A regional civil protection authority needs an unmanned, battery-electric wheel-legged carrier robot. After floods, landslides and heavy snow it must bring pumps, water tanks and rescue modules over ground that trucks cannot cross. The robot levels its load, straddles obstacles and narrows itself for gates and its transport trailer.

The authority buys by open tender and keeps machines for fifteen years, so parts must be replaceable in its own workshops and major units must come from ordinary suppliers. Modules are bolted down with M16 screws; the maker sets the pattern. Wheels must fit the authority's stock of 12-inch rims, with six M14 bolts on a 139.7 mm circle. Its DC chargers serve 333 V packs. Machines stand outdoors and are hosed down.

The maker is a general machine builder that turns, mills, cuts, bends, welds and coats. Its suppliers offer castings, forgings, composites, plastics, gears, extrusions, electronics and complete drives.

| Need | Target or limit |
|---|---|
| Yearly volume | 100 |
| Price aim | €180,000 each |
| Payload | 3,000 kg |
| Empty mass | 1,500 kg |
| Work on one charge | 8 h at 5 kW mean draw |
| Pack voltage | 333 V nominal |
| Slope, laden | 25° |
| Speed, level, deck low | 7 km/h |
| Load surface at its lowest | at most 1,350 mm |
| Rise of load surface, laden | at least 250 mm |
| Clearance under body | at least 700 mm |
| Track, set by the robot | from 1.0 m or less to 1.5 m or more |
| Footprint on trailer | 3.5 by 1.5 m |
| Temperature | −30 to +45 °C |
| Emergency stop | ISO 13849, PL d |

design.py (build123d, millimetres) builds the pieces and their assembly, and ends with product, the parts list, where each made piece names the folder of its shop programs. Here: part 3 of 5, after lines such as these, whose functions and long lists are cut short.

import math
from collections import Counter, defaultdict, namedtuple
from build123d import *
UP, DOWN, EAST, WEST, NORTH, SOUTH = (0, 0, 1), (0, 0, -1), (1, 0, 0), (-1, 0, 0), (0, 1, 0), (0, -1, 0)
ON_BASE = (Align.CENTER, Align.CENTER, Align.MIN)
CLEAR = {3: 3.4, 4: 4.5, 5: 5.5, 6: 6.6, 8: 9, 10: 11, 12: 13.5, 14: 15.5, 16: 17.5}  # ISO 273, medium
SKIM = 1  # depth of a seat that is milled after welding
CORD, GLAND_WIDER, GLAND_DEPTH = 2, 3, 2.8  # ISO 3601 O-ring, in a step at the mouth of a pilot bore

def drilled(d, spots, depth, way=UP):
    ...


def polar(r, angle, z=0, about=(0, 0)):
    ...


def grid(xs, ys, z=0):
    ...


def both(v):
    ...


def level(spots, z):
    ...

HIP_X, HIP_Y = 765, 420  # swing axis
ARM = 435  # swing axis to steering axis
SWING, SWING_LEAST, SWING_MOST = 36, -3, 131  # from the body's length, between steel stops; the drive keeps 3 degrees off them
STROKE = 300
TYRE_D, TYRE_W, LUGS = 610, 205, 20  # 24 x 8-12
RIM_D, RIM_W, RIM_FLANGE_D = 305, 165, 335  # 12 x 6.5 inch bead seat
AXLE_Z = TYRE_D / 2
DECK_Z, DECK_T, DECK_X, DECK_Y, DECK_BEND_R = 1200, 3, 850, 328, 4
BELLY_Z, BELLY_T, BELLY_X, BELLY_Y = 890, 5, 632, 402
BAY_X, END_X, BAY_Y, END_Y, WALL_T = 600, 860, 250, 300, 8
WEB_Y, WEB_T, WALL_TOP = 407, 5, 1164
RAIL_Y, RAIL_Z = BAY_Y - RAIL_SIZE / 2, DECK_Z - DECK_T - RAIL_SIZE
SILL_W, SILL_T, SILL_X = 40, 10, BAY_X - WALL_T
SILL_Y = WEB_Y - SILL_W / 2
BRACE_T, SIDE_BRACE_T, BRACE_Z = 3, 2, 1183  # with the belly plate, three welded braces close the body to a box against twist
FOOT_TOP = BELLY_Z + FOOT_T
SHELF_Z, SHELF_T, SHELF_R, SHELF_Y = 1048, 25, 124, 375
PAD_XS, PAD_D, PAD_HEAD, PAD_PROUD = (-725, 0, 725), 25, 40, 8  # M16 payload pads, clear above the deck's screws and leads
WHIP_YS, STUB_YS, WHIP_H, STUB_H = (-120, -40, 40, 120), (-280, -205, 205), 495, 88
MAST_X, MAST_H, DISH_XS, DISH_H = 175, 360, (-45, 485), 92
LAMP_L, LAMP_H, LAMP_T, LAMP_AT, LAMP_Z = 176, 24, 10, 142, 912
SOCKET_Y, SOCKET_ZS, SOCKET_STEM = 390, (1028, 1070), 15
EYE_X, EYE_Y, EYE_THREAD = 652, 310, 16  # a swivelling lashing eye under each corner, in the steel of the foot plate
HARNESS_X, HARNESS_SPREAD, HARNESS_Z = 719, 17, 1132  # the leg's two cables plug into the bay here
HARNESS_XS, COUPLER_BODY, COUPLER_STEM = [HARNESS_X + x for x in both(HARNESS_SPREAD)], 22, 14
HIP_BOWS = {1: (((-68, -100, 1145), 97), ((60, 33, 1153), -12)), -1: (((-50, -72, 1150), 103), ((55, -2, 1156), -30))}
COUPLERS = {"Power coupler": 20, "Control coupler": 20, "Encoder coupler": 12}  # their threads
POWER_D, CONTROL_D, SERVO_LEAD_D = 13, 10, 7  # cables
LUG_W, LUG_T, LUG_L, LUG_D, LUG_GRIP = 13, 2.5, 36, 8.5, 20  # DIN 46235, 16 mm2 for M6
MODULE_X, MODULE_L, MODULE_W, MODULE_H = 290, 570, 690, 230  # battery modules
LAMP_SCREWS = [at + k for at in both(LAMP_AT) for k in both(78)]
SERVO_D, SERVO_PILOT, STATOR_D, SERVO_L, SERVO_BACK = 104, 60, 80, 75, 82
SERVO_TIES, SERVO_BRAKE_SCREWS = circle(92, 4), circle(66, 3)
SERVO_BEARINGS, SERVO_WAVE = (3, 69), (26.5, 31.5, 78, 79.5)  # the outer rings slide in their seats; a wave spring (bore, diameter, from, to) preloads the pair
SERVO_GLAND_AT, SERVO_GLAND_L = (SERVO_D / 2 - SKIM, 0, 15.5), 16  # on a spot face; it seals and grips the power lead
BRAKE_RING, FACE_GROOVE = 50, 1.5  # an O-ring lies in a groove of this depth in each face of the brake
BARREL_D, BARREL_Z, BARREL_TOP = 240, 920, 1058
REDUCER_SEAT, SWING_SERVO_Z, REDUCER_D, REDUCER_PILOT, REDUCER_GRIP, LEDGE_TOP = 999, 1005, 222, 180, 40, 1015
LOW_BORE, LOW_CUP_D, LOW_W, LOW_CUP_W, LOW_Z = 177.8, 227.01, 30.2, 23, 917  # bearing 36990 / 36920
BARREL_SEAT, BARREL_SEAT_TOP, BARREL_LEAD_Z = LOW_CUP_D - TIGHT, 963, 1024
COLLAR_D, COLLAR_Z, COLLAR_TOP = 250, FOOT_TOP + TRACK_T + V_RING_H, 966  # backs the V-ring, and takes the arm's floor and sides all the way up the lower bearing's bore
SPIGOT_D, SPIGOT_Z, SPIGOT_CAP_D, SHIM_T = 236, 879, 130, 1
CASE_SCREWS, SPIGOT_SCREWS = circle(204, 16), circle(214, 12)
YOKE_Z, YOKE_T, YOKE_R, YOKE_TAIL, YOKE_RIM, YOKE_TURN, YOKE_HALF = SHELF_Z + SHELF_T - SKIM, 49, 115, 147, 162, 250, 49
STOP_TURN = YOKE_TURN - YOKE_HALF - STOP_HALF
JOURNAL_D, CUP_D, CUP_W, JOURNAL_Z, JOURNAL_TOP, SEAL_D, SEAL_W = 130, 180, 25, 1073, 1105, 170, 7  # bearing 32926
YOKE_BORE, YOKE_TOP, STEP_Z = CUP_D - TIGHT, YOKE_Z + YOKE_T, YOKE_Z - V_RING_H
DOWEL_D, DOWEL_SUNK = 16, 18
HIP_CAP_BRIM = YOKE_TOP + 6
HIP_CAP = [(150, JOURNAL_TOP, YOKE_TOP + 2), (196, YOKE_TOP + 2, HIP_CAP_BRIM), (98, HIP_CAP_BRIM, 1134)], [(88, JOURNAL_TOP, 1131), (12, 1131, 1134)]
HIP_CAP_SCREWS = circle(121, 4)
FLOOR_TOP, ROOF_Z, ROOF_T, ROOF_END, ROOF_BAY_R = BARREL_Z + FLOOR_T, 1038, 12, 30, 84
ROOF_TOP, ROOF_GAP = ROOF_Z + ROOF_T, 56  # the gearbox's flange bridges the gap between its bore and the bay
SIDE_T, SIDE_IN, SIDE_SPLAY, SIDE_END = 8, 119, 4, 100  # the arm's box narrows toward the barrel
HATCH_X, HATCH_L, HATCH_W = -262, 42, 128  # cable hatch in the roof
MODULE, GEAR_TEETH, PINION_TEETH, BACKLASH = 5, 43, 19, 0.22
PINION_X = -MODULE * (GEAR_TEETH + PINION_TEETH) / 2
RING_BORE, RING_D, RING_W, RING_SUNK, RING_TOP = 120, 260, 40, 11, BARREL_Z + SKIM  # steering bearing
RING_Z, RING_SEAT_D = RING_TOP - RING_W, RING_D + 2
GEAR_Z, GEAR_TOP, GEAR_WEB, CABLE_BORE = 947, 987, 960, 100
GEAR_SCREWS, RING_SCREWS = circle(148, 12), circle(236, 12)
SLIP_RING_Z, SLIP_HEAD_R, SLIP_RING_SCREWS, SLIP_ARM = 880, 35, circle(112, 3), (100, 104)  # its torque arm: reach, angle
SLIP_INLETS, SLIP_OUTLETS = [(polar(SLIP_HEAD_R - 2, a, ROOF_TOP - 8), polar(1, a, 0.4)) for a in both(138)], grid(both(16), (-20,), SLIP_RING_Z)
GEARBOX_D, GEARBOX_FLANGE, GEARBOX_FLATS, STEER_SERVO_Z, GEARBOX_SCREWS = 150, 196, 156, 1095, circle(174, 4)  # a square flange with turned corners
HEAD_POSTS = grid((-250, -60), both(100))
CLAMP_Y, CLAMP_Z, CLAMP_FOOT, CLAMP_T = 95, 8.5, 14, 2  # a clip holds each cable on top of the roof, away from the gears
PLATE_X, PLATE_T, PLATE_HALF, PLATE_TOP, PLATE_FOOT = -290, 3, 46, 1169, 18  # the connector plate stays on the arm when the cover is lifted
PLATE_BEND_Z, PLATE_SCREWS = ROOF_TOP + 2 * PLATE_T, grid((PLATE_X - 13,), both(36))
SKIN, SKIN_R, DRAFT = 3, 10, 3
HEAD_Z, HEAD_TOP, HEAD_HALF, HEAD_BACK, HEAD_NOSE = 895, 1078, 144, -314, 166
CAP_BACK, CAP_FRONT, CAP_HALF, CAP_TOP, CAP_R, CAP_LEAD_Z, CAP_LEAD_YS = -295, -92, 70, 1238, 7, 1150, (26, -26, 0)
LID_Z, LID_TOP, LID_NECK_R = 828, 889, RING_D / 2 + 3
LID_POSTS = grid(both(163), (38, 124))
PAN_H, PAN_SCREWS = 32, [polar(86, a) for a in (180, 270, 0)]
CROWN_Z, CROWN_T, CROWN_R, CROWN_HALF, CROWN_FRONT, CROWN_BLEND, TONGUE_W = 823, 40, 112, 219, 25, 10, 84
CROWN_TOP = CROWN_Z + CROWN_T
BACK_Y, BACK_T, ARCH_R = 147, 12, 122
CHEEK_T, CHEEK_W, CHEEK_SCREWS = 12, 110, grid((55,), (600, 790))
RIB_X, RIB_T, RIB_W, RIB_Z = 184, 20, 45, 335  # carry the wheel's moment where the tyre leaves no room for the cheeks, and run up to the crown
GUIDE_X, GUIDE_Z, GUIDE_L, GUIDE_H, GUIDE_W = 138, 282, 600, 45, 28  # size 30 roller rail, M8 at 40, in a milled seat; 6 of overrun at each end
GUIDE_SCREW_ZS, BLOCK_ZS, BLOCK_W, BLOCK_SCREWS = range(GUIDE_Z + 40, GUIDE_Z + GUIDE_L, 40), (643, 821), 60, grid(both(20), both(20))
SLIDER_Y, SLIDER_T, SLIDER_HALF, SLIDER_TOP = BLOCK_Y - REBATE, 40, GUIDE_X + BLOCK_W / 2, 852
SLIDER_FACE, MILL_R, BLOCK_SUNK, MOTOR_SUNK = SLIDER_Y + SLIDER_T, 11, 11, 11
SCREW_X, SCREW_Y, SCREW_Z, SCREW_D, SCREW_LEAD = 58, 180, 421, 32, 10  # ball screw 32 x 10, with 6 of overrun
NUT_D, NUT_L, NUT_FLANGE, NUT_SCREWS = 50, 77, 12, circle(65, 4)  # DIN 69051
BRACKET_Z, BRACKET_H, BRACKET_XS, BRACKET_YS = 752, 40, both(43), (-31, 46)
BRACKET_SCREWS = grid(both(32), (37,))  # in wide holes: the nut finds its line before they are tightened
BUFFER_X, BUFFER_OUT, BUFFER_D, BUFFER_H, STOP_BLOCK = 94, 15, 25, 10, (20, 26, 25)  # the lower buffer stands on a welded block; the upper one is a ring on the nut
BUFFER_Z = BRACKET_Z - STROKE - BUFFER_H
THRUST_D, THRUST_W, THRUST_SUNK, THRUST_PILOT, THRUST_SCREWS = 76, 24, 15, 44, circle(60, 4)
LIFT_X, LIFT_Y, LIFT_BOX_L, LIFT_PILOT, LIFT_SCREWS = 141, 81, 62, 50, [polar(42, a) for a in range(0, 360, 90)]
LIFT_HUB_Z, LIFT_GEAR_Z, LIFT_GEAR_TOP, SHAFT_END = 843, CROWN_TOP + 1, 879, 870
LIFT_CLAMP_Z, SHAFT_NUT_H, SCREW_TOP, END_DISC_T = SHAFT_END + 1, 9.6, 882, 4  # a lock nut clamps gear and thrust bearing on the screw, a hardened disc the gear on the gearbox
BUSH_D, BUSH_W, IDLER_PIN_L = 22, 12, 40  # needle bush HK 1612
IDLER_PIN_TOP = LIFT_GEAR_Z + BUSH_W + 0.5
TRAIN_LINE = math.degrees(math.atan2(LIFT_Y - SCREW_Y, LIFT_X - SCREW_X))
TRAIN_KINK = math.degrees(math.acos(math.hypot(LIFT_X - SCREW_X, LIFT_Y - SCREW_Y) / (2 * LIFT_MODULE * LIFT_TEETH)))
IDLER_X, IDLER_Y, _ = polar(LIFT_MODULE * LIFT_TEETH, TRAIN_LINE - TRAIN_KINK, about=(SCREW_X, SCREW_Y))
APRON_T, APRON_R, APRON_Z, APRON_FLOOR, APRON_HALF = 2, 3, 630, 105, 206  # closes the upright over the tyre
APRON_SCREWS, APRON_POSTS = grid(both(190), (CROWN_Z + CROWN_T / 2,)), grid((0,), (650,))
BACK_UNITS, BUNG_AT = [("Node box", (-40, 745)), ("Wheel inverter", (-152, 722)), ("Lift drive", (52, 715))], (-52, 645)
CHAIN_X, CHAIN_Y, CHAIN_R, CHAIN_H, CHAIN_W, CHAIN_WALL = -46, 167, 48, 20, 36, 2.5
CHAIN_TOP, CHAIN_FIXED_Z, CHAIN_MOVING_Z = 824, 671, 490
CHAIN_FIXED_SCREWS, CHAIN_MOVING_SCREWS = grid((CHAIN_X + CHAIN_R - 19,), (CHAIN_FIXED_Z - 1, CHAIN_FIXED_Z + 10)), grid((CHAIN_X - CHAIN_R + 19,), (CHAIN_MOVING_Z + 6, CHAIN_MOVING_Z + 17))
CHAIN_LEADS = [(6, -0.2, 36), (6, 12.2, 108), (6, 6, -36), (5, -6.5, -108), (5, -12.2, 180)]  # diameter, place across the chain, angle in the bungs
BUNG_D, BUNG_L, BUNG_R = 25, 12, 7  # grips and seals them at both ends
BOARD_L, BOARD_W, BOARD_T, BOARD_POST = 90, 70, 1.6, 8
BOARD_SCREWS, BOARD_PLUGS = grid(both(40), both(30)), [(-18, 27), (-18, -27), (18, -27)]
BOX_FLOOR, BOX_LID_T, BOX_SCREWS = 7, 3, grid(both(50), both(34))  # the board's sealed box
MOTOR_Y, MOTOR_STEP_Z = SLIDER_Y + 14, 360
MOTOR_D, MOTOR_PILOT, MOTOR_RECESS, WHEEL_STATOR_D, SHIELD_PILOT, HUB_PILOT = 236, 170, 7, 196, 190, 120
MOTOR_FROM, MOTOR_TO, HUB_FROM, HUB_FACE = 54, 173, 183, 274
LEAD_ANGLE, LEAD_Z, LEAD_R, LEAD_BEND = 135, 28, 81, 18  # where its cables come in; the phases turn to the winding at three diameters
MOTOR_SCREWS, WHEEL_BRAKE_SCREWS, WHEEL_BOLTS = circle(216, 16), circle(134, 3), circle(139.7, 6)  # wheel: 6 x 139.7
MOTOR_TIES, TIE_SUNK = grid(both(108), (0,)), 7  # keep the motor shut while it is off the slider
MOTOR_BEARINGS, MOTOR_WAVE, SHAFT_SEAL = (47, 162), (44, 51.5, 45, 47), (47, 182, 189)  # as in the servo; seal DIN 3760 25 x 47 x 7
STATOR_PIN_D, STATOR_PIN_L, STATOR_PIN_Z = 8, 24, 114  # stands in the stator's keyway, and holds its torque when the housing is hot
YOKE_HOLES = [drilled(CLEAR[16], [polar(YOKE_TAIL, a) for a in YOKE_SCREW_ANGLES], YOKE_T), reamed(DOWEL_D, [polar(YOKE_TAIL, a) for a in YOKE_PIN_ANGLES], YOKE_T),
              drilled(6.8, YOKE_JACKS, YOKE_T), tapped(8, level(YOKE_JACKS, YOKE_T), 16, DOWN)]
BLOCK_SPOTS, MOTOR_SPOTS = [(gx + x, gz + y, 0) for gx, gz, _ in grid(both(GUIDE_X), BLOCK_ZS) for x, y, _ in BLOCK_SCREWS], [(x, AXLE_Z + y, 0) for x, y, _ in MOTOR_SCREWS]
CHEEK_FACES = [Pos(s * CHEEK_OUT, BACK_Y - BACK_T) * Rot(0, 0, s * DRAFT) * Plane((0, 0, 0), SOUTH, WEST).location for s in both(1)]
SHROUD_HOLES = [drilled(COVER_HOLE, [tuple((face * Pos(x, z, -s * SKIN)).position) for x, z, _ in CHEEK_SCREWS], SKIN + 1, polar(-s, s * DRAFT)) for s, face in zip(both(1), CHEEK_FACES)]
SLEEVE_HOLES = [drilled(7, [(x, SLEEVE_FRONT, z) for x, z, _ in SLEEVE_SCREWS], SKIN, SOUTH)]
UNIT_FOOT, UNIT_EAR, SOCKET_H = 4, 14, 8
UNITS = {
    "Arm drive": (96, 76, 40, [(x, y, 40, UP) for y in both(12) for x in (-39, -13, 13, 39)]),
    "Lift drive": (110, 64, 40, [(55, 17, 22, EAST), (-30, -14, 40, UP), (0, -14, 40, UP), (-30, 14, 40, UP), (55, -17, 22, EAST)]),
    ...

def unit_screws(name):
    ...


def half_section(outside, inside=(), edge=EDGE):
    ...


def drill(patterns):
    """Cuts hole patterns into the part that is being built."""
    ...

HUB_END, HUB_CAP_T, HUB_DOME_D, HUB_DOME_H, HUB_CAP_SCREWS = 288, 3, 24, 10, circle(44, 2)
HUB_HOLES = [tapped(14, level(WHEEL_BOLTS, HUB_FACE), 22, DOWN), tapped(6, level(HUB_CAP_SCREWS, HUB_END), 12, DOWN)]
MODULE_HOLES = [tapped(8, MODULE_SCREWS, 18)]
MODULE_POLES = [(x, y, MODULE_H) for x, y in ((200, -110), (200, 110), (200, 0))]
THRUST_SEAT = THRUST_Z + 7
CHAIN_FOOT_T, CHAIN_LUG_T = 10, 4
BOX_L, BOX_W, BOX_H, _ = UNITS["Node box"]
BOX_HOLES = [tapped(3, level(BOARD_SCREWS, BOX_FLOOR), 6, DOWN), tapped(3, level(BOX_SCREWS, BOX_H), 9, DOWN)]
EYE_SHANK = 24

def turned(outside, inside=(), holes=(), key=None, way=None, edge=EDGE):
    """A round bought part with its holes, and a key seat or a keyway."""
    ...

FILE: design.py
def make_hub_reducer_case():
    return turned([(MOTOR_D, HUB_FROM, HUB_FROM + 14), (198, HUB_FROM + 14, 260)], [(HUB_PILOT + GLAND_WIDER, HUB_FROM, HUB_FROM + GLAND_DEPTH), (HUB_PILOT, HUB_FROM + GLAND_DEPTH, 190), (40.1, 190, 225), (170.1, 225, 260)],
                  [drilled(CLEAR[10], level(MOTOR_SCREWS, HUB_FROM), 14)])


def make_hub_reducer_output():
    with BuildPart() as hub:
        add(turned([(170, 225.2, 261), (180, 261, HUB_FACE), (106, HUB_FACE, HUB_END)], holes=[*HUB_HOLES, drilled(HUB_DOME_D + 1, [(0, 0, HUB_END)], HUB_DOME_H + 1, DOWN)], edge=1))
        with Locations((0, 0, HUB_END - HUB_DOME_H - 1)):
            Cylinder(4, HUB_DOME_H + 1, align=ON_BASE)  # the sprung rod is drawn as one with the hub
    return hub.part


def make_hub_disconnect_cap():
    brim = HUB_END + HUB_CAP_T
    return turned([(60, HUB_END, brim), (HUB_DOME_D, brim, brim + HUB_DOME_H)],
                  holes=[drilled(HUB_DOME_D - 2 * HUB_CAP_T, [(0, 0, HUB_END)], HUB_DOME_H), drilled(CLEAR[6], level(HUB_CAP_SCREWS, HUB_END), HUB_CAP_T)], edge=1)


def make_hub_reducer_sun():
    return turned([(40, 193, 225)], [(24, 193, 225)], way=(8, 15.3))


def make_rim():
    # Bought with tyre and valve fitted; the valve isn't drawn
    seat, half, lip, face = RIM_D / 2, RIM_W / 2, RIM_FLANGE_D / 2, HUB_FACE - MOTOR_Y
    with BuildPart() as rim:
        with BuildSketch(Plane.XZ):
            Polygon((lip, -half - 4), (lip, -half), (seat, -half), (seat, -55), (136, -40), (136, 25), (seat, 45), (seat, half), (lip, half), (lip, half + 4), (seat - 3, half + 4),
                    (seat - 3, 64), (125, 64), (97, face + 6), (53.1, face + 6), (53.1, face), (95, face), (123, 59), (seat - 3, 59),
                    (seat - 3, 46), (133, 26), (133, -41), (seat - 3, -56), (seat - 3, -half - 4), align=None)
        revolve(axis=Axis.Z)
        with BuildSketch(Plane.XY.offset(55)):
            with PolarLocations(114, 6):
                SlotOverall(58, 22, rotation=90)
        extrude(amount=30, mode=Mode.SUBTRACT)
        drill([drilled(CLEAR[14], level(WHEEL_BOLTS, face), 6)])
    return rim.part


def make_tyre():
    r, side, seat, half, lip = TYRE_D / 2, TYRE_W / 2, RIM_D / 2, RIM_W / 2, RIM_FLANGE_D / 2
    step = 360 / LUGS
    centre_lug = [(r - 19, 3), (r, 3), (r, 20), (r - 3, 42), (r - 23, 42)]
    shoulder_lug = [(r - 25, 50), (r - 4, 50), (r - 17, 84), (r - 42, side - 1), (r - 66, side), (r - 66, side - 10), (r - 38, 78)]
    with BuildPart() as tyre:
        with BuildSketch(Plane.XZ):
            with BuildLine():
                for wall in (0, 9):
                    ThreePointArc((r - 30 - wall * 0.8, wall * 0.6 - 78), (r - 15 - wall, 0), (r - 30 - wall * 0.8, 78 - wall * 0.6))
                    for s in both(1):
                        ThreePointArc((r - 30 - wall * 0.8, s * (78 - wall * 0.6)), (222, s * (side - 3 - wall)), (lip, s * (half - wall)))
                for s in both(1):
                    Polyline((lip, s * half), (seat, s * half), (seat, s * (half - 9)), (lip, s * (half - 9)))
            make_face()
        revolve(axis=Axis.Z)
        for s in both(1):
            for corners, ahead in ((centre_lug, -0.25), (shoulder_lug, 0.1)):
                with BuildPart(mode=Mode.PRIVATE) as lug:
                    with BuildSketch(Plane.XZ):
                        Polygon(*[(x, s * z) for x, z in corners[::s]], align=None)
                    revolve(axis=Axis.Z, revolution_arc=step / 2)
                with PolarLocations(0, LUGS, step * (ahead + (s + 1) / 4)):
                    add(lug.part)
    return tyre.part


def make_unit(name):
    length, width, height, sockets = UNITS[name]
    with BuildPart() as unit:
        Box(length, width, height, align=ON_BASE)
        fillet(unit.edges().filter_by(Axis.Z), 3)
        Box(length + 2 * UNIT_EAR, min(width, 30), UNIT_FOOT, align=ON_BASE)
        for x, y, z, way in sockets:
            with Locations(Plane((x, y, z), z_dir=way).location):
                Cylinder(8, SOCKET_H, align=ON_BASE)
        drill([drilled(CLEAR[5], unit_screws(name), UNIT_FOOT)])
    return unit.part


def make_node_box():
    with BuildPart() as box:
        add(make_unit("Node box"))
        with Locations((0, 0, BOX_FLOOR)):
            Box(BOARD_L + 2, BOARD_W + 6, BOX_H, align=ON_BASE, mode=Mode.SUBTRACT)
        drill(BOX_HOLES)
    return box.part


def make_node_box_lid():
    with BuildPart() as lid:
        with BuildSketch():
            RectangleRounded(BOX_L, BOX_W, 3)
        extrude(amount=BOX_LID_T)
        with Locations(*level(BOARD_PLUGS, BOX_LID_T)):
            Cylinder(8, SOCKET_H, align=ON_BASE)
        drill([drilled(CLEAR[3], BOX_SCREWS, BOX_LID_T)])
    return lid.part


def make_battery_module():
    with BuildPart() as module:
        Box(MODULE_L, MODULE_W, MODULE_H, align=ON_BASE)
        fillet(module.edges().filter_by(Axis.Z), 15)
        with Locations(*MODULE_POLES):
            Box(40, 34, 30, align=ON_BASE)
        drill(MODULE_HOLES)
    return module.part


def make_whip_aerial():
    return turned([(10, -12, 0), (18, 0, 14), (14, 14, 75), (9, 75, WHIP_H)], edge=1)


def make_stub_aerial():
    return turned([(10, -12, 0), (14, 0, 25), (20, 25, STUB_H)], edge=1)


def make_mast():
    return turned([(8, -14, 0), (46, 0, 10), (24, 10, 130), (19, 130, MAST_H - 105), (12, MAST_H - 105, MAST_H - 92), (28, MAST_H - 92, MAST_H)], edge=1)


def make_satellite_aerial():
    with BuildPart() as aerial:
        revolve(half_section([(8, -14, 0), (48, 0, 18), (12, 18, DISH_H - 32)]), Axis.Z)
        with BuildSketch(Plane.XZ):
            with BuildLine():
                Polyline((0, DISH_H), (0, DISH_H - 34), (14, DISH_H - 34), (48, DISH_H - 21), (48, DISH_H - 15))
                TangentArc((0, DISH_H), (48, DISH_H - 15), tangent=(1, 0))
            make_face()
        revolve(axis=Axis.Z)
    return aerial.part


def make_status_lamp():
    with BuildPart() as lamp:
        with BuildSketch(Plane.XZ):
            with BuildLine():
                Polyline((0, 34), (0, -14), (8, -14), (8, 0), (31, 0), (31, 7))
                TangentArc((0, 34), (31, 7), tangent=(1, 0))
            make_face()
        revolve(axis=Axis.Z)
    return lamp.part


def make_marker_lamp():
    with BuildPart() as lamp:
        with BuildSketch():
            RectangleRounded(LAMP_L, LAMP_H, 5)
        extrude(amount=LAMP_T)
        chamfer(lamp.edges().group_by(Axis.Z)[-1], 2)
        drill([drilled(CLEAR[4], [(x - LAMP_AT, 0, 0) for x in LAMP_SCREWS if x > 0], LAMP_T)])
    return lamp.part


def make_stop_button():
    return turned([(22, -40, 0), (30, 0, 8), (18, 8, 16), (40, 16, 28)], edge=2)


def make_charge_inlet():
    with BuildPart() as inlet:
        revolve(half_section([(63, -36, 0), (92, 0, 8), (76, 8, 22), (84, 22, 30)], edge=1.5), Axis.Z)
        with Locations((0, 44, 0)):
            Box(56, 14, 30, align=ON_BASE)  # hinge of its lid
    return inlet.part


def make_service_plug():
    with BuildPart() as plug:
        with BuildSketch():
            RectangleRounded(48, 80, 8)
        extrude(amount=12)
        with BuildSketch(Plane.YZ):
            with Locations((0, 22)):
                RectangleRounded(66, 36, 8)
                RectangleRounded(48, 18, 4, mode=Mode.SUBTRACT)
        extrude(amount=8, both=True)
        Cylinder(16, 36, align=(Align.CENTER, Align.CENTER, Align.MAX))
    return plug.part


def make_accessory_socket():
    with BuildPart() as socket:  # an elbow, whose capped mouth looks along x
        revolve(half_section([(16, -SOCKET_STEM, 0), (22, 0, 18)], edge=1), Axis.Z)
        with Locations(Plane((0, 0, 9), z_dir=EAST).location):
            Cylinder(8, 30, align=ON_BASE)
    return socket.part


def make_lashing_eye():
    with BuildPart() as eye:  # the ring turns on its captive screw, but is drawn as one with it
        revolve(half_section([(EYE_THREAD, -EYE_SHANK, 0), (35, 0, 12)]), Axis.Z)
        with Locations((0, 0, 33)):
            Torus(23.5, 6, rotation=(90, 0, 0))
    return eye.part


def make_coupler(d):
    """A panel coupler with both its plugs."""
    return turned([(d, -COUPLER_STEM, 0), (d + 6, 0, 4), (d + 2, 4, COUPLER_BODY)], edge=1)


def make_key_switch():
    return turned([(22, -40, 0), (30, 0, 8), (20, 8, 16)], edge=2)


def make_grommet(bore, wall):
    return turned([(13.5, -2, 0), (12, 0, wall), (16, wall, wall + 2)], [(bore, -2, wall + 2)])


def make_gland(d, bore, stem, body):
    return turned([(d, -stem, 0), (d + 5, 0, body)], [(bore, -stem, body)])


def make_cable_bung():
    return turned([(BUNG_D + 1.2, -BUNG_L, 0)], holes=[drilled(d, [polar(BUNG_R, angle)], BUNG_L, DOWN) for d, _, angle in CHAIN_LEADS], edge=1)


def make_earth_lug():
    with BuildPart() as lug:
        with BuildSketch():
            Circle(LUG_W / 2)
            Rectangle(LUG_L - LUG_GRIP, LUG_W, align=(Align.MIN, Align.CENTER))
        extrude(amount=LUG_T)
        with BuildSketch(Plane.YZ.offset(LUG_L)):
            Circle(LUG_D / 2, align=(Align.CENTER, Align.MIN))
        extrude(amount=-LUG_GRIP)
        drill([drilled(6.4, [(0, 0, 0)], LUG_T)])
    return lug.part


def make_harness_clamp():
    with BuildPart() as clamp:
        with BuildSketch(Plane.YZ):
            Rectangle(CLAMP_FOOT + 6, CLAMP_T, align=(Align.MIN, Align.MIN))
            with Locations((0, CLAMP_Z)):
                Circle(CLAMP_Z)
                Circle(POWER_D / 2, mode=Mode.SUBTRACT)
        extrude(amount=7, both=True)
        drill([drilled(CLEAR[5], [(0, CLAMP_FOOT, 0)], CLAMP_T)])
    return clamp.part


# ======== Where each copy stands, what it is fast to, and the order of assembly
places, bodies = defaultdict(list), defaultdict(list, frame=[])
order, joins, joints, couples, stops, drives, cables, wheels = ([] for _ in range(8))
STANDING, ACROSS = Plane.XZ.location, Plane.YZ.location  # for plates drawn with their heights along y


def point(frame, spot=(0, 0, 0)):
    return list((frame * Pos(*spot)).position)


def heading(frame, way):
    return list(Vector(point(frame, way)) - frame.position)


def facing(spot, way):
    return Plane(spot, z_dir=way).location


class Group:
    """What is built aside as one. Places and ways are given in its frame."""

    def __init__(self, name, body, frame=Location(), steps=None):
        self.name, self.body, self.frame, self.steps = name, body, frame, [] if steps is None else steps

    def at(self, place):
        return Group(self.name, self.body, self.frame * place, self.steps)

    def copy(self, piece, place=Location(), body=None):
        places[piece].append(self.frame * place)
        bodies[body or self.body].append(name := f"{piece}-{len(places[piece])}")
        return name

    def step(self, names, way, travel, beyond=None):
        """In a tight place, the way out goes on by the move beyond."""
        way = heading(self.frame, way)
        self.steps.append({"put": names, **({"path": [[v * travel for v in way], heading(self.frame, beyond)]} if beyond else {"from": way, "travel": travel})})
        return names

    def put(self, piece, place=Location(), way=UP, travel=150, body=None, **fast):
        """One copy; fast names its joins, as weld=[copies]."""
        name, = self.step([self.copy(piece, place, body)], way, travel)
        joins.extend([name, other, how] for how, others in fast.items() for other in others)
        return name

    def unit(self, parts, way=UP, travel=150):
        """The parts of one bought unit, each as (piece, place, body)."""
        return self.step([self.copy(*part) for part in parts], way, travel)

    def screws(self, piece, spots, way=UP, travel=40, body=None, beyond=None):
        """Like parts that stand on the spots and come from that way."""
        return self.step([self.copy(piece, facing(spot, way), body) for spot in spots], way, travel, beyond)

    def take(self, group, *path):
        """Puts a finished group in; the path leads from its place outward."""
        order.append({"group": group.name, "steps": group.steps})
        self.steps.append({"put": ["@" + group.name], "path": [heading(self.frame, move) for move in path]})

    def bearing(self, size, z, inner_body, way=UP, outer_body=None):
        return self.unit([(f"Bearing {size} outer ring", Pos(0, 0, z), outer_body), (f"Bearing {size} inner ring", Pos(0, 0, z), inner_body)], way)

    def electric(self, name, beyond=None):
        """Screws an electric unit down; gives its sockets as cable stations that point out of it."""
        unit, sockets = self.node() if name == "Node box" else (self.copy(name), UNITS[name][3])
        self.step([unit], UP, 60 if beyond else 300, beyond)
        return self.fasten(name, sockets, beyond)

    def fasten(self, name, sockets, beyond=None):
        self.screws("Cap screw M5x10", level(unit_screws(name), UNIT_FOOT), travel=60 if beyond else 20, beyond=beyond)
        return [self.station(Vector(x, y, z) + Vector(way) * SOCKET_H, way) for x, y, z, way in sockets]

    def node(self):
        """A node board in its sealed box; gives that group and the lid's sockets: supply and CAN, thermistors, outputs."""
        box, top = Group(f"{self.name} node", self.body, self.frame), BOX_FLOOR + BOARD_POST + BOARD_T
        box.put("Node box")
        box.screws("Post M3x8", level(BOARD_SCREWS, BOX_FLOOR))
        box.put("Node board", Pos(0, 0, top - BOARD_T))
        box.screws("Cap screw M3x6", level(BOARD_SCREWS, top))
        box.put("Node box lid", Pos(0, 0, BOX_H))
        box.screws("Cap screw M3x10", level(BOX_SCREWS, BOX_H + BOX_LID_T))
        for x, y in BOARD_PLUGS:
            cable(4, box.station((x, y, top), UP), box.station((x, y, BOX_H), DOWN))
        order.append({"group": box.name, "steps": box.steps})
        return "@" + box.name, [(x, y, BOX_H + BOX_LID_T, UP) for x, y in BOARD_PLUGS]

    def coupler(self, name, wall):
        """A coupler through a wall; gives the cable stations at its body and at its stem."""
        self.put(name, travel=60)
        self.screws(f"Lock nut M{COUPLERS[name]}", [(0, 0, -wall)], DOWN, 25)
        return self.station((0, 0, COUPLER_BODY), UP), self.station((0, 0, -COUPLER_STEM), DOWN)

    def o_ring(self, bore, z, way):
        """It lies at the root of a pilot that stands on z and points that way; the mating bore squeezes it."""
        return self.put(f"O-ring {bore}", Pos(0, 0, z + way[2] * GLAND_DEPTH / 2), way)

    def station(self, spot, way, body=None):
        return [body or self.body, point(self.frame, tuple(spot)), heading(self.frame, tuple(Vector(way).normalized()))]

    def joint(self, name, on, moves, axis=UP, kind="hinge", spot=(0, 0, 0), **more):
        joints.append({"name": name, "type": kind, "on": on, "moves": moves, "at": point(self.frame, spot), "axis": heading(self.frame, axis), **more})
        return name


def cable(d, start, *through, colour="black"):
    """From one socket through stations to another."""
    *through, (body, end, way) = through
    cables.append({"d": d, "finish": f"{colour} rubber", "through": [start, *through, [body, end, [-v for v in way]]]})


def arch(d, start, end, colour="black"):
    """A lead that loops from one socket over to another that looks the same way."""
    a, b = Vector(start[1]), Vector(end[1])
    way = Vector(start[2])
    across = b - a - way * (b - a).dot(way)
    top = (a + b) / 2 + way * (abs((b - a).dot(way)) / 2 + min(across.length / 2, 55))
    cable(d, start, [start[0], list(top), list(across.normalized())], end, colour=colour)


def rotor_set(motor, rotor, name, size, seats, how):
    """A shaft with its magnets and bearings, which is lowered into the stator as one, on a guide. Gives shaft and magnets."""
    spindle = Group(rotor, rotor, motor.frame)
    shaft = spindle.put(f"{name} shaft")
    magnets = spindle.put(f"{name} rotor", **{how: [shaft]})
    for z, way in zip(seats, (DOWN, UP)):
        joins.append([spindle.bearing(size, z, rotor, way, motor.body)[1], shaft, "press"])
    motor.take(spindle, (0, 0, 200))
    return shaft, magnets

def servo(face, case, rotor):
    """Builds a sealed servo, and screws it to a gearbox's face. Gives stator and rotor, the last stations of its power lead, and that face."""
    motor = Group(rotor + " servo", face.body, face.frame)
    stator = motor.put("Servo stator", glue=[housing := motor.put("Servo housing")])
    motor.screws("Servo gland", [SERVO_GLAND_AT], EAST)
    shaft, magnets = rotor_set(motor, rotor, "Servo", 6002, SERVO_BEARINGS, "glue")
    motor.put("Servo wave spring")
    motor.put(f"O-ring {STATOR_D}", Pos(0, 0, SERVO_L - GLAND_DEPTH / 2), press=[housing])
    motor.put("Servo shield")
    motor.put(f"O-ring {BRAKE_RING}", Pos(0, 0, SERVO_BACK + FACE_GROOVE / 2))
    _, disc = motor.unit([("Servo brake",), ("Servo brake disc", Location(), rotor)])
    motor.put(f"O-ring {BRAKE_RING}", Pos(0, 0, 107 - FACE_GROOVE / 2))
    _, magnet = motor.unit([("Servo encoder",), ("Encoder magnet", Location(), rotor)])
    motor.screws("Cap screw M4x35", level(SERVO_BRAKE_SCREWS, 109))
    motor.put("Servo key", way=EAST, body=rotor, press=[shaft])  # keys sit P9 in their seats, drawn without the interference
    # A brake's hub is bonded on its flat or key; its disc floats on the hub's splines, but is drawn as one with it
    joins.extend([[disc, shaft, "glue"], [magnet, shaft, "glue"], [motor.o_ring(SERVO_PILOT, 0, DOWN), case, "press"]])
    face.take(motor, (0, 0, 60))
    face.screws("Cap screw M6x90", level(SERVO_TIES, SERVO_BACK), travel=100)
    cable(1.5, face.station((36, 0, 101), EAST), face.station((42, 0, 107), UP), face.station((36, 0, 113), WEST), face.station((21, 0, 116), EAST))  # the brake's two wires join the signal lead
    face.joint(rotor, face.body, rotor, spot=(0, 0, 40))
    return [stator, magnets], [face.station(Vector(SERVO_GLAND_AT) + Vector(out, 0), way) for out, way in ((SERVO_GLAND_L, WEST), (-15, EAST))], face


def geared(follows, drive, ratio, between, **kind):
    couples.append({"follows": follows, "drive": drive, "ratio": ratio, "between": between, **kind})


SWING_RATIO, STEER_RATIO, LIFT_RATIO, WHEEL_RATIO = 1500, 180, 16, 54


def build_wheel_drive(tag, frame, plate):
    """The sealed wheel motor with its brake and hub reducer. Gives it, its cable entry, its stator and rotor, and the reducer's sun and hub."""
    motor = Group(f"{tag} wheel drive", f"{tag} slider", frame * Pos(0, MOTOR_Y, AXLE_Z) * STANDING)
    rotor, wheel = f"{tag} wheel rotor", f"{tag} wheel"
    back = motor.put("Brake housing")
    motor.screws("Vent plug", [(0, MOTOR_D / 2, LEAD_Z)], NORTH)
    entry = motor.at(Plane(polar(LEAD_R + LEAD_BEND + BUNG_L, LEAD_ANGLE, LEAD_Z), UP, polar(1, LEAD_ANGLE)).location * Rot(0, 0, -CHAIN_LEADS[0][2]))
    entry.put("Cable bung", travel=30, press=[back])
    radial = motor.at(Rot(0, 0, LEAD_ANGLE))
    for d, _, angle in CHAIN_LEADS[:3]:
        up, aside, _ = polar(BUNG_R, CHAIN_LEADS[0][2] - angle)
        cable(d, entry.station(polar(BUNG_R, angle, -BUNG_L), DOWN), radial.station((LEAD_R, aside, LEAD_Z + up + LEAD_BEND), UP), radial.station((LEAD_R, aside, 62), DOWN), colour="orange")
    back_ring = motor.o_ring(WHEEL_STATOR_D, MOTOR_FROM, UP)
    stator_set = Group(f"{tag} wheel stator", motor.body, motor.frame)
    housing = stator_set.put("Wheel motor housing", press=[back_ring])
    stator = stator_set.put("Wheel motor stator", way=DOWN, press=[housing])  # it drops into the housing at 140 C
    stator_set.put("Stator ring", way=DOWN, glue=[housing])
    stator_set.put("Stator pin", facing((0, MOTOR_D / 2, STATOR_PIN_Z), SOUTH), NORTH, 40, glue=[housing])  # anaerobic retaining compound for 180 C holds and seals it
    motor.take(stator_set, (0, 0, 60))
    motor.screws("Cap screw M6x60", level(MOTOR_TIES, TIE_SUNK), DOWN, 80)
    motor.put("Wheel motor wave spring")
    shaft, magnets = rotor_set(motor, rotor, "Wheel motor", 6205, MOTOR_BEARINGS, "press")
    shield_set = Group(f"{tag} wheel shield", motor.body, motor.frame)
    shield_set.put("Shaft seal", Pos(0, 0, SHAFT_SEAL[1]), press=[shield_set.put("Wheel motor shield")])
    shield_ring, hub_ring = shield_set.o_ring(SHIELD_PILOT, MOTOR_TO, DOWN), shield_set.o_ring(HUB_PILOT, HUB_FROM, UP)
    motor.take(shield_set, (0, 0, 80))
    motor.put("Sun key", way=EAST, body=rotor, press=[shaft])
    case, hub, sun = motor.unit([("Hub reducer case",), ("Hub reducer output", Location(), wheel), ("Hub reducer sun", Location(), rotor)])
    motor.screws("Cap screw M10x45", level(MOTOR_SCREWS, HUB_FROM + 14), travel=120)
    motor.put("Hub disconnect cap", body=wheel)
    motor.screws("Hex screw M6x12", level(HUB_CAP_SCREWS, HUB_END + HUB_CAP_T), body=wheel)
    motor.steps.append({"put": [key := motor.copy("Brake key", body=rotor)], "path": [heading(motor.frame, move) for move in ((15, 0, 0), (0, 0, -60))]})
    _, disc = motor.unit([("Wheel brake",), ("Wheel brake disc", Location(), rotor)], DOWN)
    _, resolver = motor.unit([("Resolver stator",), ("Resolver rotor", Location(), rotor)], DOWN)
    motor.screws("Cap screw M6x50", level(WHEEL_BRAKE_SCREWS, 8), DOWN, 60)
    joins.extend([ring, bore, "press"] for ring, bore in ((shield_ring, housing), (hub_ring, case), (motor.o_ring(MOTOR_PILOT, 0, DOWN), plate)))
    joins.extend([[key, shaft, "press"], [disc, shaft, "glue"], [resolver, shaft, "glue"]])
    return motor, entry, [stator, magnets], [sun, hub]


def build_slider(tag, frame, hand):
    """The slider with its ball screw, energy chain and wheel drive."""
    slider = Group(f"{tag} slider", f"{tag} slider", frame)
    screw_body, rotor, wheel = f"{tag} lift screw", f"{tag} wheel rotor", f"{tag} wheel"
    plate = slider.put("Slider", Pos(0, SLIDER_FACE) * STANDING)
    on_screw, seat = slider.at(Pos(SCREW_X, SCREW_Y)), BRACKET_Z + BRACKET_H
    bracket = on_screw.put("Nut bracket", Pos(0, 0, BRACKET_Z))
    on_screw.screws("Cap screw M8x60", level(BRACKET_SCREWS, seat), travel=80)
    nut, screw = on_screw.unit([("Ball nut", Pos(0, 0, seat)), ("Ball screw", Location(), screw_body)], travel=440)
    on_screw.screws("Button screw M8x25", level(NUT_SCREWS, seat + NUT_FLANGE))  # low heads leave the buffer its stroke
    ring = on_screw.put("Buffer ring", Pos(0, 0, seat + NUT_FLANGE), glue=[nut])
    on_screw.joint(screw_body, f"{tag} upright", screw_body, spot=(0, 0, THRUST_SEAT))
    slider.unit([("Energy chain run",), ("Energy chain loop", Location(), f"{tag} upright")], SOUTH)
    slider.screws("Cap screw M5x20", [(x, SLIDER_Y - CHAIN_LUG_T, z) for x, z, _ in CHAIN_MOVING_SCREWS], SOUTH)

    motor, entry, windings, gearing = build_wheel_drive(tag, frame, plate)
    slider.take(motor, (0, -80, 0))
    axle = Group(slider.name, slider.body, motor.frame, slider.steps)
    axle.screws("Cap screw M10x90", level(MOTOR_SCREWS, MOTOR_Y - SLIDER_FACE + MOTOR_SUNK), DOWN, 110)

    lift = slider.joint(f"{tag} lift", f"{tag} upright", slider.body, DOWN, "slide", (SCREW_X, SCREW_Y, BRACKET_Z), range=[0, STROKE])
    axle.joint(wheel, slider.body, wheel, (0, 0, -hand), spot=(0, 0, HUB_FACE - 30))
    axle.joint(rotor, slider.body, rotor, (0, 0, -hand), spot=(0, 0, 110))
    geared(rotor, wheel, WHEEL_RATIO, gearing, unit=True)
    geared(screw_body, lift, 360 / SCREW_LEAD, [screw, nut], unit=True)
    # Rated torque to a quarter of this speed, then 6 kW, for climbs of 20 minutes. The slider is the motor's heat sink; it sheds the loss of 2 kW, and thermistors derate the rest
    drives.append({"joint": wheel, "by": windings, "rated": 2900, "peak": 4000, "speed": 450, "brake": True})
    return slider, screw, bracket, ring, entry


def build_upright(tag, frame, hand):
    """The upright with its rails, lift drive, electrics and slider. Gives the sockets that the harness reaches."""
    upright = Group(f"{tag} upright", f"{tag} upright", frame)
    screw_body, idler_body, output_body, rotor, lift = (f"{tag} lift{part}" for part in (" screw", " idler", " output", " rotor", ""))
    crown = upright.put("Crown", Pos(0, 0, CROWN_Z))
    back = upright.put("Back plate", Pos(0, BACK_Y) * STANDING, DOWN, weld=[crown])
    for face, shift in zip(CHEEK_FACES, (-CHEEK_T, 0)):
        upright.put("Cheek", face * Pos(0, 0, shift), DOWN, weld=[crown, back])
    for x in (RIB_X, -RIB_X - RIB_T):
        upright.put("Upright rib", Pos(x, BACK_Y) * ACROSS, NORTH, weld=[back])
    upright.put("Stop block", Pos(BUFFER_X, BACK_Y, BUFFER_Z - STOP_BLOCK[2]), NORTH, weld=[back])
    inner = upright.at(Pos(0, BACK_Y - BACK_T) * STANDING)
    through = inner.at(Pos(*BUNG_AT))
    through.put("Cable bung", way=DOWN, travel=30, press=[back])
    outer = upright.at(Pos(0, BACK_Y - SKIM) * Rot(0, 0, 180) * STANDING)
    for x in both(GUIDE_X):
        outer.put("Guide rail", Pos(x, GUIDE_Z))
        outer.screws("Cap screw M8x25", grid((x,), GUIDE_SCREW_ZS, GUIDE_W - 12))
        for z in BLOCK_ZS:
            outer.put("Guide block", Pos(x, z), NORTH, 320, f"{tag} slider")
    buffer = upright.put("Lift buffer", Pos(BUFFER_X, BACK_Y + BUFFER_OUT, BUFFER_Z), travel=20)
    on_screw, on_idler, on_drive = (upright.at(Pos(*at)) for at in ((SCREW_X, SCREW_Y), (IDLER_X, IDLER_Y), (LIFT_X, LIFT_Y)))
    meshed = on_drive.at(Rot(0, 0, 4 * TRAIN_KINK))
    on_idler.put("Idler pin", press=[crown])
    thrust, _ = on_screw.unit([("Thrust bearing outer ring",), ("Thrust bearing inner ring", Location(), screw_body)], DOWN, 60)
    on_screw.screws("Cap screw M6x25", level(THRUST_SCREWS, THRUST_SEAT), DOWN)
    face = on_drive.at(Pos(0, 0, CROWN_Z - LIFT_BOX_L) * Rot(0, 180, 0))
    case, output, sun = upright.step([face.copy("Lift gearbox case"), meshed.copy("Lift gearbox output", body=output_body), face.copy("Lift gearbox input", body=rotor)], DOWN, 580)
    on_drive.screws("Cap screw M6x50", level(LIFT_SCREWS, CROWN_TOP), travel=60)
    plugs, inverter, driver = (inner.at(Pos(*at) * Rot(0, 0, 90)).electric(name) for name, at in BACK_UNITS)
    motor, power, _ = servo(face, case, rotor)

    slider, screw, bracket, ring, entry = build_slider(tag, frame, hand)
    upright.take(slider, (0, 0, -70), (0, 320, 0))
    upright.screws("Cap screw M8x35", [(x, SLIDER_FACE - BLOCK_SUNK, z) for x, z, _ in BLOCK_SPOTS], NORTH, 50, slider.body)
    inner.screws("Cap screw M5x20", CHAIN_FIXED_SCREWS)
    on_idler.put("Thrust washer", Pos(0, 0, CROWN_TOP))
    idler_set = Group(idler_body, idler_body, on_idler.frame * Rot(0, 0, 2 * (TRAIN_LINE - TRAIN_KINK)))
    idler_set.put("Needle bush", Pos(0, 0, LIFT_GEAR_Z), press=[idler := idler_set.put("Lift idler")])
    upright.take(idler_set, (0, 0, 40))
    on_idler.put("End washer", Pos(0, 0, IDLER_PIN_TOP))
    on_idler.screws("Button screw M8x12", [(0, 0, IDLER_PIN_TOP + 2)])
    gears = []
    for axis, body, shaft in ((on_screw, screw_body, screw), (meshed, output_body, output)):
        upright.steps.append({"put": [key := axis.copy("Lift key", body=body)], "path": [heading(axis.frame, move) for move in ((5, 0, 0), (0, 0, 50))]})
        joins.append([key, shaft, "press"])
        gears.append(axis.put("Lift gear", body=body))
    on_screw.screws("Shaft nut", [(0, 0, LIFT_CLAMP_Z)], body=screw_body)
    meshed.put("End disc", Pos(0, 0, LIFT_CLAMP_Z), body=output_body)
    meshed.screws("Cap screw M8x20", [(0, 0, LIFT_CLAMP_Z + END_DISC_T)], body=output_body)
    upright.put("Neck")
    upright.screws("Post M6x23", level(LID_POSTS, CROWN_TOP))
    upright.put("Slider cover", way=NORTH, body=slider.body)
    upright.screws("Button screw M6x10", SLEEVE_HOLES[0].spots, NORTH, body=slider.body)
    upright.put("Crown lid")
    upright.screws("Button screw M6x10", level(LID_POSTS, LID_TOP))

    on_idler.joint(idler_body, upright.body, idler_body, spot=(0, 0, LIFT_GEAR_Z + BUSH_W / 2))
    on_drive.joint(output_body, upright.body, output_body, spot=(0, 0, CROWN_Z))
    geared(idler_body, screw_body, -1, [idler, gears[0]])
    geared(output_body, idler_body, -1, [gears[1], idler])
    geared(rotor, output_body, -LIFT_RATIO, [sun, output], unit=True)
    stops.extend([{"joint": lift, "at": 0, "between": [ring, thrust]}, {"joint": lift, "at": STROKE, "between": [bracket, buffer]}])
    drives.append({"joint": lift, "by": motor, "rated": 15000, "peak": 30000, "speed": 30, "brake": True})

    cable(SERVO_LEAD_D, driver[1], upright.station((51, 60, 705), (-0.5, 0.1, 0.85)), upright.station((52, 74, 735), (0.5, 0.5, 0.7)), *power, colour="orange")
    cable(4, driver[2], upright.station((80, 70, 695), (0.2, 0, -1)), upright.station((84, 74, 660), DOWN), face.station((21, 0, 116), EAST))
    arch(6, driver[3], plugs[0])
    arch(4, plugs[0], inverter[3])
    for (d, across, angle), start in zip(CHAIN_LEADS, (*[inverter[1]] * 3, inverter[2], plugs[2])):
        y, phase = CHAIN_Y + across, start is inverter[1]
        cable(d, start, *[inner.station((-34, 715, 72), SOUTH)] * (start is plugs[2]), *[through.station(polar(BUNG_R, angle, z), DOWN) for z in (0, -BUNG_L)],
              upright.station((CHAIN_X + 24, CHAIN_Y + 4 + across / 2, BUNG_AT[1] + polar(BUNG_R / 2, angle)[1]), EAST), *[upright.station((CHAIN_X + CHAIN_R, y, z), UP) for z in (CHAIN_FIXED_Z, CHAIN_TOP)],
              upright.station((CHAIN_X, y, CHAIN_TOP + CHAIN_R), WEST), *[slider.station((CHAIN_X - CHAIN_R, y, z), DOWN) for z in (CHAIN_TOP, CHAIN_MOVING_Z)],
              entry.station(polar(BUNG_R, angle), DOWN), entry.station(polar(BUNG_R, angle, -BUNG_L if phase else -34), UP), colour="orange" if phase else "black")
    arch(3, plugs[1], plugs[2])  # the thermistors' pairs run in the brake's lead
    return upright, inverter[0], driver[4], driver[0]


def build_leg(tag, end, hand, chassis, foot, shelf, swing_stops):
    """One leg, slid into its corner of the frame. end: 1 at the front; hand: 1 on the left."""
    turn = hand * (SWING if end > 0 else 180 - SWING)
    hip = Pos(end * HIP_X, hand * HIP_Y)
    arm = Group(f"{tag} arm", f"{tag} arm", hip * Rot(0, 0, turn))
    head = arm.at(Pos(ARM, 0))
    frame = Pos(head.frame.position) * Rot(0, 0, 90 - 90 * hand)
    swing_rotor, steer_rotor, pinion_body = f"{tag} swing rotor", f"{tag} steering rotor", f"{tag} steering pinion"

    barrel = arm.put("Barrel")
    floor = head.put("Arm floor", Pos(0, 0, BARREL_Z), EAST, weld=[barrel])
    sides = [head.put("Arm side", Rot(0, 0, s * SIDE_SPLAY) * Pos(0, s * SIDE_IN + SIDE_T * (s > 0), FLOOR_TOP) * STANDING, weld=[floor, barrel]) for s in both(1)]
    head.put("Arm roof", Pos(0, 0, ROOF_Z), weld=[barrel, *sides])
    trunnion = arm.put("Trunnion", weld=[barrel])
    arm.put("Bearing 32926 inner ring", Pos(0, 0, JOURNAL_Z), press=[trunnion])  # while the empty barrel can stand on the press's table
    swing_set = Group(f"{tag} swing drive", arm.body, arm.frame * Pos(0, 0, SWING_SERVO_Z))
    swing_case, swing_output, swing_input = swing_set.unit([("Swing reducer case",), ("Swing reducer output", swing_set.frame.inverse() * hip, "frame"), ("Swing reducer input", Location(), swing_rotor)])
    swing_motor, swing_power, swing_face = servo(swing_set, swing_case, swing_rotor)
    arm.take(swing_set, (0, 0, -230))
    arm.screws("Cap screw M10x55", level(CASE_SCREWS, REDUCER_SEAT - REDUCER_GRIP), DOWN, 110)
    low_cup, _ = arm.bearing(36990, LOW_Z, "frame", DOWN)
    joins.append([low_cup, barrel, "press"])
    arm.put("Hip V-ring", Pos(0, 0, COLLAR_Z) * Rot(180, 0, 0), DOWN, press=[barrel])
    arm.put("Trunnion V-ring", Pos(0, 0, STEP_Z), press=[trunnion])
    on_floor = head.at(Pos(HATCH_X, 0, FLOOR_TOP) * Rot(0, 0, 90))
    on_floor.put("Arm drive", way=SOUTH, travel=450)
    driver = on_floor.fasten("Arm drive", UNITS["Arm drive"][3])

    upright, inverter, lift_power, lift_control = build_upright(tag, frame, hand)
    steered = Group(arm.name, upright.body, frame, arm.steps)
    arm.step([head.copy("Slewing bearing outer ring"), steered.copy("Slewing bearing inner ring")], DOWN, 60)
    head.screws("Cap screw M10x45", level(RING_SCREWS, RING_Z + RING_SUNK), DOWN, 70)
    arm.steps.append({"put": [gear := steered.copy("Steering gear")], "path": [heading(head.frame, move) for move in ((0, 0, 30), (260, 0, 0))]})
    arm.take(upright, (0, 0, -60))
    steered.screws("Cap screw M12x120", level(GEAR_SCREWS, GEAR_WEB), travel=220)
    arm.step([head.copy("Slip ring stator"), steered.copy("Slip ring rotor")], UP, 200)
    steered.screws("Cap screw M4x16", level(SLIP_RING_SCREWS, GEAR_WEB + UNIT_FOOT), travel=110)
    head.screws("Cap screw M5x10", [polar(*SLIP_ARM, ROOF_TOP + CLAMP_T)])

    steer_set = Group(f"{tag} steering drive", arm.body, head.frame * Pos(PINION_X, 0))
    face = steer_set.at(Pos(0, 0, STEER_SERVO_Z) * Rot(0, 0, 180))
    meshed = steer_set.at(Rot(0, 0, (180 + (turn + 90 + 90 * hand) * GEAR_TEETH) / PINION_TEETH))
    steer_case, steer_output, steer_input = steer_set.step([face.copy("Steering gearbox case"), meshed.copy("Steering gearbox output", body=pinion_body), face.copy("Steering gearbox input", body=steer_rotor)], UP, 100)
    for side in ENDS.values():
        meshed.at(side).put("Pinion key", way=EAST, body=pinion_body, press=[steer_output])
    pinion = meshed.put("Steering pinion", way=DOWN, body=pinion_body)
    meshed.put("Circlip", Pos(0, 0, GEAR_Z), DOWN, 20, pinion_body, snap=[steer_output])
    steer_motor, steer_power, steer_face = servo(face, steer_case, steer_rotor)
    head.take(steer_set, (0, 0, 140))
    head.screws("Cap screw M10x20", [(PINION_X + x, y, ROOF_TOP - SKIM + 10) for x, y, _ in GEARBOX_SCREWS])
    head.screws("Post M6x25", level(HEAD_POSTS, ROOF_TOP))
    for side in ENDS.values():
        clip = head.at(Pos(PINION_X, 0, ROOF_TOP) * side * Pos(0, CLAMP_Y))
        clip.put("Harness clamp")
        clip.screws("Cap screw M5x10", [(0, CLAMP_FOOT, CLAMP_T)])
    head.put("Connector plate", Pos(PLATE_X, 0) * ACROSS)
    head.screws("Cap screw M5x10", level(PLATE_SCREWS, ROOF_TOP + PLATE_T))
    power, control, encoder = (head.at(facing((PLATE_X, y, CAP_LEAD_Z), WEST)).coupler(name, PLATE_T) for name, y in zip(COUPLERS, CAP_LEAD_YS))

    corner, sense = chassis.at(hip), end * hand
    corner.put("Seal track", Pos(0, 0, FOOT_TOP), polar(1, turn), 300, glue=[foot])
    chassis.take(arm, (0, 0, 32), heading(arm.frame, (320, 0, 0)))
    corner.put("Hip shim", way=DOWN, travel=60)
    corner.put("Spigot cap", way=DOWN, travel=30, press=[corner.put("Hip spigot", way=DOWN, travel=100)])
    corner.screws("Cap screw M10x35", level(SPIGOT_SCREWS, SPIGOT_Z), DOWN, 60)
    yoke = corner.at(ENDS[end] * Rot(0, 0, end * hand * YOKE_TURN))
    wall_xs = {s: end * (HARNESS_X - HIP_X - sense * s * HARNESS_SPREAD) for s in (1, -1)}
    in_wall = {s: corner.at(facing((x, hand * (BAY_Y - WALL_T - HIP_Y), HARNESS_Z), (0, -hand, 0))).coupler(name, WALL_T) for (s, x), name in zip(wall_xs.items(), COUPLERS)}
    # The cup is pressed in on the bench, with the yoke's ground top on the anvil. Both then come down over the greased cone without force.
    yoke_set = Group(f"{tag} yoke", "frame", yoke.frame)
    seat = yoke_set.put("Yoke", Pos(0, 0, YOKE_Z))
    yoke_set.put("Bearing 32926 outer ring", Pos(0, 0, JOURNAL_Z), DOWN, press=[seat])
    yoke.take(yoke_set, (0, 0, 150))
    yoke.screws("Cap screw M16x70", level(YOKE_HOLES[0].spots, YOKE_TOP), travel=80)
    pins = yoke.screws("Yoke dowel", level(YOKE_HOLES[1].spots, YOKE_Z - DOWEL_SUNK), travel=70)
    joins.extend([pin, holder, "press"] for pin in pins for holder in (seat, shelf))
    yoke.put("Hip seal", Pos(0, 0, YOKE_TOP - SEAL_W), press=[seat])
    fitted = Group(chassis.name, arm.body, arm.frame, chassis.steps)
    fitted.put("Hip grommet", Pos(0, 0, HIP_CAP[1][-1][1]), snap=[fitted.put("Hip cap")])
    fitted.screws("Cap screw M4x30", level(HIP_CAP_SCREWS, HIP_CAP_BRIM))

    swing = arm.joint(f"{tag} swing", "frame", arm.body, (0, 0, sense), spot=(0, 0, REDUCER_SEAT), range=[SWING_LEAST - SWING, SWING_MOST - SWING])
    steer = head.joint(f"{tag} steering", arm.body, upright.body, (0, 0, -sense), spot=(0, 0, RING_Z + RING_W / 2))
    stops.extend({"joint": swing, "at": angle - SWING, "between": [floor, stop]} for angle, stop in zip((SWING_LEAST, SWING_MOST), swing_stops))
    steer_set.joint(pinion_body, arm.body, pinion_body, spot=(0, 0, ROOF_Z))
    geared(swing_rotor, swing, sense * SWING_RATIO, [swing_input, swing_output], unit=True)
    geared(pinion_body, steer, sense * GEAR_TEETH / PINION_TEETH, [pinion, gear])
    geared(steer_rotor, pinion_body, STEER_RATIO, [steer_input, steer_output], unit=True)
    # Standing braked, the swing reducer holds 4140 N m from the wheel's rated pull and at most 6200 in a laden stop on locked wheels.
    # The steering's ratings ask 486 and 972 N m of its gearbox
    drives.append({"joint": swing, "by": swing_motor, "rated": 3000, "peak": 6000, "speed": 10, "brake": True})
    drives.append({"joint": steer, "by": steer_motor, "rated": 1100, "peak": 2200, "speed": 40, "brake": True})

    def hatch(x, y, z=ROOF_TOP):
        return head.station((HATCH_X + x, y, z), DOWN)

    cable(SERVO_LEAD_D, driver[6], arm.station((BARREL_D / 2, 0, BARREL_LEAD_Z), WEST), *swing_power, colour="orange")
    cable(4, swing_face.station((0, 0, 122), UP), swing_face.station((0, 0, 131), UP), arm.station((12, 0, 1148), EAST), arm.station((55, 0, 1145), EAST), encoder[0])
    cable(4, encoder[1], hatch(4, 0, CAP_LEAD_Z - 15), hatch(-10, 8), driver[6])
    cable(SERVO_LEAD_D, driver[5], head.station((HATCH_X - 12, -8, ROOF_TOP), UP), *steer_power, colour="orange")
    cable(4, steer_face.station((21, 0, 116), EAST), hatch(14, -6, CAP_LEAD_Z), hatch(-2, 0), driver[5])
    cable(3, head.station((-7, 0, HEAD_TOP - 12), WEST), head.station((-64, -66, ROOF_TOP + 18), (-1, -1.3, 0)), *[head.station((PINION_X - x, -CLAMP_Y, ROOF_TOP + CLAMP_Z + 5), WEST) for x in both(40)],
          head.station((HATCH_X + 14, -64, ROOF_TOP + 18), (-1, 2, 0)), hatch(10, -36), driver[0])  # plugged in at the lamp as the cover comes down

    # From the couplers down to the arm drive, on over the roof to the slip ring, and from its underside into the upright.
    for s, d, coupler, inlet, outlet, (spot, way), colour in ((-1, CONTROL_D, control, driver[1], driver[4], SLIP_INLETS[0], "black"), (1, POWER_D, power, driver[2], driver[7], SLIP_INLETS[1], "orange")):
        cable(d, coupler[1], hatch(28, s * 24, CAP_LEAD_Z - 40), hatch(10, s * 15, ROOF_Z), inlet, colour=colour)
        z = ROOF_TOP + CLAMP_T + d / 2
        cable(d, outlet, head.station((HATCH_X - 14, s * 36, z - 41), (-0.05, -s * 0.1, 1)), head.station((HATCH_X + 6, s * 68, z + 6), (1, s * 1.4, 0.05)), head.station((PINION_X - 45, s * CLAMP_Y, z), EAST),
              head.station((PINION_X + 45, s * CLAMP_Y, z), EAST), head.station((-64, s * 66, z), (1, -s * 1.3, -0.1)), head.station(Vector(spot) + Vector(way).normalized() * SOCKET_H, way), colour=colour)
    for d, (x, y, z), socket, colour in ((POWER_D, SLIP_OUTLETS[0], inverter, "orange"), (SERVO_LEAD_D, Vector(SLIP_OUTLETS[0]) + Vector(6, 0), lift_power, "orange"), (CONTROL_D, SLIP_OUTLETS[1], lift_control, "black")):
        cable(d, upright.station((x, y, z - SOCKET_H), DOWN), upright.station((x + 12 * (d == SERVO_LEAD_D), CROWN_FRONT + 5, CROWN_Z - 16), NORTH), socket, colour=colour)

    sockets = []
    for s, d, coupler, colour in ((1, POWER_D, power, "orange"), (-1, CONTROL_D, control, "black")):
        inside, outside = in_wall[s]
        ((x, y, z), angle), ((along, aside, height), arm_angle) = HIP_BOWS[sense * s]
        way_x, way_y, _ = polar(1, angle)
        cable(d, outside, corner.station((end * x, hand * y, z), (end * way_x, hand * way_y, 0.2)), arm.station((along, sense * aside, height), polar(1, sense * arm_angle)), coupler[0], colour=colour)
        sockets.append((d, inside, colour))
    return head.frame, frame, sockets


def dress_leg(tag, head_frame, frame, chassis):
    """Covers and wheel."""
    upright = Group(chassis.name, f"{tag} upright", frame, chassis.steps)
    upright.put("Shroud", way=NORTH, travel=250)
    for holes in SHROUD_HOLES:
        upright.screws("Button screw M6x10", holes.spots, tuple(-Vector(holes.way)))
    upright.screws("Post M6x110", [(x, BACK_Y - BACK_T, z) for x, z, _ in APRON_POSTS], SOUTH, 300)
    upright.put("Apron", Pos(0, CROWN_FRONT) * STANDING, SOUTH, 180)
    upright.screws("Button screw M6x10", [(x, CROWN_FRONT - APRON_T, z) for x, z, _ in APRON_SCREWS + APRON_POSTS], SOUTH, 200)
    upright.put("Crown pan", Pos(0, 0, CROWN_Z - PAN_H), DOWN, 60)
    upright.screws("Button screw M6x10", level(PAN_SCREWS, CROWN_Z - SKIN), DOWN, 50)

    hood = Group(f"{tag} head cover", f"{tag} arm", head_frame)
    hood.put("Motor cap", glue=[hood.put("Head cover")])
    hood.put("Status lamp", Pos(0, 0, HEAD_TOP))
    hood.screws("Lock nut M16", [(0, 0, HEAD_TOP - SKIN)], DOWN)
    chassis.take(hood, (0, 0, 340))
    chassis.at(head_frame).screws("Button screw M6x10", level(HEAD_POSTS, HEAD_TOP), body=hood.body)

    wheel = Group(chassis.name, f"{tag} wheel", frame * Pos(0, 0, AXLE_Z) * STANDING, chassis.steps)
    _, tyre = wheel.unit([("Rim",), ("Tyre",)], travel=220)
    wheel.screws("Hex screw M14x25", level(WHEEL_BOLTS, HUB_FACE - MOTOR_Y + 6))
    wheels.append([wheel.body, tyre])

def build_frame(chassis):
    """The MAG-welded frame; its long seams are stitched. Gives the foot plate, yoke shelf and two stops of each corner, the side webs and the payload pads."""
    corners, walls, webs = {}, [], defaultdict(list)
    for end, half in ENDS.items():
        bay = Group(f"bay frame {len(walls) + 1}", "frame", half)
        foot = bay.put("Foot plate", Pos(0, 0, BELLY_Z))
        saddles = {s: bay.put("Hip saddle", Pos(HIP_X, s * HIP_Y, FOOT_TOP) * Rot(0, 0, s * YOKE_TURN - YOKE_HALF), weld=[foot]) for s in both(1)}
        walls.append(wall := bay.put("Bulkhead", Pos(SILL_X, 0) * ACROSS, WEST, weld=[foot]))
        plate = bay.put("End plate", Pos(END_X, 0) * ACROSS, weld=[foot])
        for s in both(1):
            webs[s * end].append(web := bay.put("Bay web", Pos(0, s * BAY_Y + WALL_T * (s < 0)) * STANDING, travel=300, weld=[foot, wall, plate]))
            hip = bay.at(Pos(HIP_X, s * HIP_Y))
            stop = hip.put("Swing stop", Pos(0, 0, FOOT_TOP) * Rot(0, 0, s * STOP_TURN), weld=[foot, saddles[s]])
            corners[end, s * end] = foot, hip.put("Yoke shelf" if s > 0 else "Mirrored yoke shelf", Pos(0, 0, SHELF_Z), (0, s, 0), 200, weld=[web, wall, plate, saddles[s]]), (saddles[s], stop)
        chassis.take(bay, (end * 100, 0, 0))
        if end > 0:
            sides = [chassis.at(side).put("Side web", Pos(0, -WEB_Y) * STANDING, SOUTH, weld=[wall]) for side in ENDS.values()]
    pads, rails = [], []
    for (s, side), web in zip(ENDS.items(), sides):
        joins.append([web, walls[1], "weld"])
        chassis.at(side).put("Sill", Pos(0, -SILL_Y, BELLY_Z), DOWN, weld=[web, *walls])
        rail = chassis.put("Top rail", Pos(0, s * RAIL_Y, RAIL_Z), weld=walls + webs[s])
        rails.append(rail)
        pads += [chassis.put("Payload pad", Pos(x, s * RAIL_Y, DECK_Z - DECK_T), weld=[rail]) for x in PAD_XS]
    for s, rail, web in zip(ENDS, rails, sides[::-1]):
        chassis.put("Side brace", Pos(0, s * (BAY_Y + WEB_Y) / 2, WALL_TOP - SIDE_BRACE_T), weld=[rail, web, *walls])
    chassis.put("Middle brace", Pos(0, 0, BRACE_Z), weld=rails + walls)
    return corners, sides, pads
